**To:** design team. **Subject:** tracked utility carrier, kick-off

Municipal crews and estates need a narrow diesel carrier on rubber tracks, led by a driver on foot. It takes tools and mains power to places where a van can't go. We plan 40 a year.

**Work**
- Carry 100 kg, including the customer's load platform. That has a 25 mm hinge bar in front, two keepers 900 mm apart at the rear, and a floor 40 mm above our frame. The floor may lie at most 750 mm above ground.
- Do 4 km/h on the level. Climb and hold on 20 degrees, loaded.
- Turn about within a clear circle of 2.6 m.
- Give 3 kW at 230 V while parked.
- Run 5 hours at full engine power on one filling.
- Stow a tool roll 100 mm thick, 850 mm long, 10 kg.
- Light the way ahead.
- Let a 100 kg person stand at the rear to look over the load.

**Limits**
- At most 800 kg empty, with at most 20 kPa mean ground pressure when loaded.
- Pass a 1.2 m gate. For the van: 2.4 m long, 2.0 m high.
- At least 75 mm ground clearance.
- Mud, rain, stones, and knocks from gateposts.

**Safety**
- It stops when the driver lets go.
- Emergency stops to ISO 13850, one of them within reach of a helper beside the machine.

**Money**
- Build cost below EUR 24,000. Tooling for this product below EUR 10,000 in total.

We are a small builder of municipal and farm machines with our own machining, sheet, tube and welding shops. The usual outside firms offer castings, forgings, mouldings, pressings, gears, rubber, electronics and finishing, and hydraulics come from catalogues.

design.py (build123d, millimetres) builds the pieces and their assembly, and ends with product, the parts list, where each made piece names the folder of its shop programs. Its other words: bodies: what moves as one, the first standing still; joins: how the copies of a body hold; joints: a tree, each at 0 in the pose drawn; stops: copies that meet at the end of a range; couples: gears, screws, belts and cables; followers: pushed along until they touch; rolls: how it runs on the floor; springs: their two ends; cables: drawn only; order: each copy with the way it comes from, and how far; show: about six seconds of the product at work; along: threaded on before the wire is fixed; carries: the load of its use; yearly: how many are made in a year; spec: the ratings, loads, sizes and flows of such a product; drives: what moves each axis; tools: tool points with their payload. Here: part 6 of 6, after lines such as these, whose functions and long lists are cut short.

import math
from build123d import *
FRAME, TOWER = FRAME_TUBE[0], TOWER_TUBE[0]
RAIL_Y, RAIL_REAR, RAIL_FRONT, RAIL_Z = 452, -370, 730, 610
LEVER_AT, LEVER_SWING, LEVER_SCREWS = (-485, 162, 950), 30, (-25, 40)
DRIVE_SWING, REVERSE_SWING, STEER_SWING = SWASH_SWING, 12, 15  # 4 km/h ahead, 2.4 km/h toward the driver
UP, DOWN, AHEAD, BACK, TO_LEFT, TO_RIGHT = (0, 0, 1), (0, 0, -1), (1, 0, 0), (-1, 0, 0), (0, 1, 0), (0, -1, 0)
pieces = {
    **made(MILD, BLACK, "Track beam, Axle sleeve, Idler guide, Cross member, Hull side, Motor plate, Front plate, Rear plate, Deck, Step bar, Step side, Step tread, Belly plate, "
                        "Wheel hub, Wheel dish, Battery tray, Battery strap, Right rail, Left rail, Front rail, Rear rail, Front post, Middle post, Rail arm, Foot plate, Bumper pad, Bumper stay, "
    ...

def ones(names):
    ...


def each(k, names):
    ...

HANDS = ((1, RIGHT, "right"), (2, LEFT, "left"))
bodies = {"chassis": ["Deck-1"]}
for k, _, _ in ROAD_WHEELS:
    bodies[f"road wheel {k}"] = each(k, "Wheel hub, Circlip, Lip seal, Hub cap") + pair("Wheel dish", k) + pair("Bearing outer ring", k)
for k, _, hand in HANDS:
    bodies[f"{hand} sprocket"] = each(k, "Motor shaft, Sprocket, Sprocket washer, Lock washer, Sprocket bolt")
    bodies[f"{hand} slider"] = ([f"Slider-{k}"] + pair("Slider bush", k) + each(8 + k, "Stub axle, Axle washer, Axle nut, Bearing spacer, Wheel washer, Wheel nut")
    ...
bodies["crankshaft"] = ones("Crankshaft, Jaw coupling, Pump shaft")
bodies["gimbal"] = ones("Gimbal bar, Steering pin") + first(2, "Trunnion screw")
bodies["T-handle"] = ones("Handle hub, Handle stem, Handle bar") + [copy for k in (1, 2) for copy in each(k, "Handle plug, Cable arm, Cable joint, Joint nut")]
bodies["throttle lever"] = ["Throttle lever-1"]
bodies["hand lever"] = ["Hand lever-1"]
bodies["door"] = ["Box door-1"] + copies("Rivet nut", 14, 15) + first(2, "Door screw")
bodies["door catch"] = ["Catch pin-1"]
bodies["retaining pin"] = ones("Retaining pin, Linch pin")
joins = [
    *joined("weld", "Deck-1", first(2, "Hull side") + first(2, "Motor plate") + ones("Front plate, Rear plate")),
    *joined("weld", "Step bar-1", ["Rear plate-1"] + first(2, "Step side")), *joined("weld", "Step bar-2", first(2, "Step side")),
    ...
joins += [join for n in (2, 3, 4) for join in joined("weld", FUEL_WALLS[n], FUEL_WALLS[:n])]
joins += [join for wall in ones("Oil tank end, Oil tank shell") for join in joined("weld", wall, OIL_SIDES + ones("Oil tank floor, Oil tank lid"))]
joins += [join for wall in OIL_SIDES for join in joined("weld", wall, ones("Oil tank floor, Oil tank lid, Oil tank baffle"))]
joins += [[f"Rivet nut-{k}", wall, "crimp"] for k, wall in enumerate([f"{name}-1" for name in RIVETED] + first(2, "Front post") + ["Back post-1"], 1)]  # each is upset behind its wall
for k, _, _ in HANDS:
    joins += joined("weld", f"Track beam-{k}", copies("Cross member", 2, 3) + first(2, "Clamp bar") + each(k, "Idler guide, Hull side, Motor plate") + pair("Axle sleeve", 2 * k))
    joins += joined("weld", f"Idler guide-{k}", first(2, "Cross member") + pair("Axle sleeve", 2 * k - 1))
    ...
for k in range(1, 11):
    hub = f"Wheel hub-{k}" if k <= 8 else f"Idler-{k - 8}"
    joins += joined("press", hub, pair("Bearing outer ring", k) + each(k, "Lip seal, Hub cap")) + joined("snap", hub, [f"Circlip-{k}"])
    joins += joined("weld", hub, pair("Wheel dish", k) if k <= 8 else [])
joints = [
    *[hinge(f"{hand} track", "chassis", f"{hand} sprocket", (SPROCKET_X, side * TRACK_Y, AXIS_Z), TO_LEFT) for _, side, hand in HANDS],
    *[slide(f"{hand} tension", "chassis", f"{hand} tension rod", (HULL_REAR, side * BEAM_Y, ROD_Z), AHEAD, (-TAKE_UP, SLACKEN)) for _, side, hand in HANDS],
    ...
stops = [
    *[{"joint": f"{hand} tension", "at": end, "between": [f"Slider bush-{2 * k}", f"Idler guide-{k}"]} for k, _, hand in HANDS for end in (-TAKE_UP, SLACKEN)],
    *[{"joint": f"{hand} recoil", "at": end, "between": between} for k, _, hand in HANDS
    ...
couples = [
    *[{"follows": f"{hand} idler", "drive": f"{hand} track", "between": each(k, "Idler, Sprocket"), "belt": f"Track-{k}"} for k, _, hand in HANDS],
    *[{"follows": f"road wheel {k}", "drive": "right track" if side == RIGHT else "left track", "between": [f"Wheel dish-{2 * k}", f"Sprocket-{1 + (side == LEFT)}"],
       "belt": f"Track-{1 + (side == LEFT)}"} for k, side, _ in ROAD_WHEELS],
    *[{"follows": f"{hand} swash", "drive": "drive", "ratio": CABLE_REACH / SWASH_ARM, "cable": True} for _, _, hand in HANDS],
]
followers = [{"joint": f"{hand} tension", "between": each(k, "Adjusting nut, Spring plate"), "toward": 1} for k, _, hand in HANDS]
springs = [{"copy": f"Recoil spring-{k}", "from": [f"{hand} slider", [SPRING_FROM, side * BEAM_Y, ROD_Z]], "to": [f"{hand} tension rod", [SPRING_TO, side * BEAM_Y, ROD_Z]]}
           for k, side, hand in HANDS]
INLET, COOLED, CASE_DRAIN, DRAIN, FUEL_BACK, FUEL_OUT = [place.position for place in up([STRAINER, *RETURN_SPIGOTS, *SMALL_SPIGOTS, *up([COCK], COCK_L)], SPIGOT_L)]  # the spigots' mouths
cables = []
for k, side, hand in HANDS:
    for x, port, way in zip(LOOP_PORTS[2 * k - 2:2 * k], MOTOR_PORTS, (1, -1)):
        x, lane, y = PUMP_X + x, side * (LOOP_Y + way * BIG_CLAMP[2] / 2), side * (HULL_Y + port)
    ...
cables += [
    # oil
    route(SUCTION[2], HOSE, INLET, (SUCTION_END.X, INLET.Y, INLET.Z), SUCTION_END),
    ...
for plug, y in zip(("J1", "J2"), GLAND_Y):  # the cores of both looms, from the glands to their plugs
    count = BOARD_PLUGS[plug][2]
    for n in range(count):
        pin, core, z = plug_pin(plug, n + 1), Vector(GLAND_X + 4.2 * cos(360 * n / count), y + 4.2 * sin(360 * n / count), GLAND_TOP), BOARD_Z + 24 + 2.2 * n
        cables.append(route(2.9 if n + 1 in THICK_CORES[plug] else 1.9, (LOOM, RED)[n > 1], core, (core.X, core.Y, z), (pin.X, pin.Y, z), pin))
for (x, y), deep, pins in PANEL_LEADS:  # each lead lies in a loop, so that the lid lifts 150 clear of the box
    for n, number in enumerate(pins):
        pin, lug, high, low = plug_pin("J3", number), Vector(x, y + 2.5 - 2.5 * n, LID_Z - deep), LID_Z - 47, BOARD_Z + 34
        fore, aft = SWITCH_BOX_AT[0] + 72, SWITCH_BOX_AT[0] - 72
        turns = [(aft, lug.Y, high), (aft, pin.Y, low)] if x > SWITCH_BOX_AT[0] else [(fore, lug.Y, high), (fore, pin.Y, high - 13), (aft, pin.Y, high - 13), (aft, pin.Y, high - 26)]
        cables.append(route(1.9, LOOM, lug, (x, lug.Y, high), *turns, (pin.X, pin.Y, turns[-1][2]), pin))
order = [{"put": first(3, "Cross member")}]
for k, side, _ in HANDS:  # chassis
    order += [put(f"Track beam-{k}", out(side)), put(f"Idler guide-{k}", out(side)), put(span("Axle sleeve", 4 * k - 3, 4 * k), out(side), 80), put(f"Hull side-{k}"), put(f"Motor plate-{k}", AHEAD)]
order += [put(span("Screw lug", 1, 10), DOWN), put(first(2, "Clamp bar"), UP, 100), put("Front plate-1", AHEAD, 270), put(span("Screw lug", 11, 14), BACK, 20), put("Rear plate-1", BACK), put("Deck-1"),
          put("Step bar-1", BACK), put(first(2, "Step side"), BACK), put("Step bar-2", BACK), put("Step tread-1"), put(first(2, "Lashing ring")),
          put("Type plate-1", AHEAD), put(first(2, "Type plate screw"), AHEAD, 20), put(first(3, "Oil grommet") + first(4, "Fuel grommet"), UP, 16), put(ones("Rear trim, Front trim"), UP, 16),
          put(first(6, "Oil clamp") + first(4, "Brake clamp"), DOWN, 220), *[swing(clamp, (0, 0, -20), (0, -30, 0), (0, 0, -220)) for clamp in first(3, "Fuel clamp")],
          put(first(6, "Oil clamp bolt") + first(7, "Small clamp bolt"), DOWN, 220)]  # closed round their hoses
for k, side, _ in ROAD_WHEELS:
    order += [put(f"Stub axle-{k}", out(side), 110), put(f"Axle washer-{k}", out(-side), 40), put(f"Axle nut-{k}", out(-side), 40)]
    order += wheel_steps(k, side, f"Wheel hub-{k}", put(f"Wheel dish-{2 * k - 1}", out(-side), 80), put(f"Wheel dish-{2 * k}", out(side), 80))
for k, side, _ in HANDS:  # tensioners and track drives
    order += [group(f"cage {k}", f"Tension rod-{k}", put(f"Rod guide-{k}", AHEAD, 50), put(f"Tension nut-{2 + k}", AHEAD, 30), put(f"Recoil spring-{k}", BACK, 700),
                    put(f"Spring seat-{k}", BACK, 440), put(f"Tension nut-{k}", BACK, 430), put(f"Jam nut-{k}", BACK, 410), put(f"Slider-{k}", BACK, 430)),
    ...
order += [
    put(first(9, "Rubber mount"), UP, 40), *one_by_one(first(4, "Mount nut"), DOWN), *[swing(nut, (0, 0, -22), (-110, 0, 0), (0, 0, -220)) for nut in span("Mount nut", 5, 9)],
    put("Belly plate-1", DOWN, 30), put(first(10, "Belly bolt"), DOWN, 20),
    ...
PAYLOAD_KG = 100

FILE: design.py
product = {
    "name": "Tracked utility carrier",
    "yearly": 40,
    "pieces": pieces, "bodies": bodies, "joins": joins, "joints": joints, "stops": stops, "couples": couples, "followers": followers, "springs": springs, "cables": cables, "order": order,
    # 22 l/min turn a sprocket at 84 rpm, which is 4 km/h. At that stroke the engine's 19.5 N m give both loops 75 bar: 250 N m from 250 cm3, 85 % efficient.
    # The peak is the reliefs' 140 bar, which the engine reaches at up to half stroke, 2 km/h.
    "drives": [*[{"joint": f"{hand} track", "by": each(k, "Wheel motor, Motor shaft"), "rated": 250, "peak": 470, "speed": 504, "brake": True} for k, _, hand in HANDS],
               {"joint": "engine", "by": ones("Engine, Crankshaft"), "rated": 19.5, "peak": 24, "speed": 21600}],
    "tools": [{"on": "Front rail-1", "at": [(RAIL_REAR + RAIL_FRONT) / 2, 0, RAIL_Z + FRAME / 2], "payload_kg": PAYLOAD_KG}],
    "carries": [{"on": ones("Right rail, Left rail, Front rail, Rear rail"), "newtons": 10 * PAYLOAD_KG}],
    "rolls": {"along": list(AHEAD), "wheels": [[f"{hand} track", f"Sprocket-{k}"] for k, _, hand in HANDS]},
    "show": [{"move": {"throttle": 50, "engine": 720}, "seconds": 1}, {"light": True, "move": {"drive": DRIVE_SWING}, "seconds": 0.5},
             {"move": {"roll": 900, "engine": 3600}, "seconds": 2, "steady": True},
             {"move": {"drive": 0, "steer": STEER_SWING}, "seconds": 0.5}, {"move": {"right track": -180, "left track": 180, "engine": 5400}, "seconds": 1.5},
             {"move": {"steer": 0}, "seconds": 0.3}, {"move": {"parking brake": LEVER_SWING, "throttle": 0}, "seconds": 0.5}],
    "spec": {"grams": 709000, "volts": 12,
             "flows": [{"of": "diesel", "bar": 0, "in": list(FUEL_BACK - (4, 0, 0)), "out": list(FUEL_OUT - (4, 0, 0)), "bore": 3},
                       {"of": "oil", "bar": 0, "in": list(COOLED - (4, 0, 0)), "out": list(INLET - (4, 0, 0)), "bore": 9}]},
}
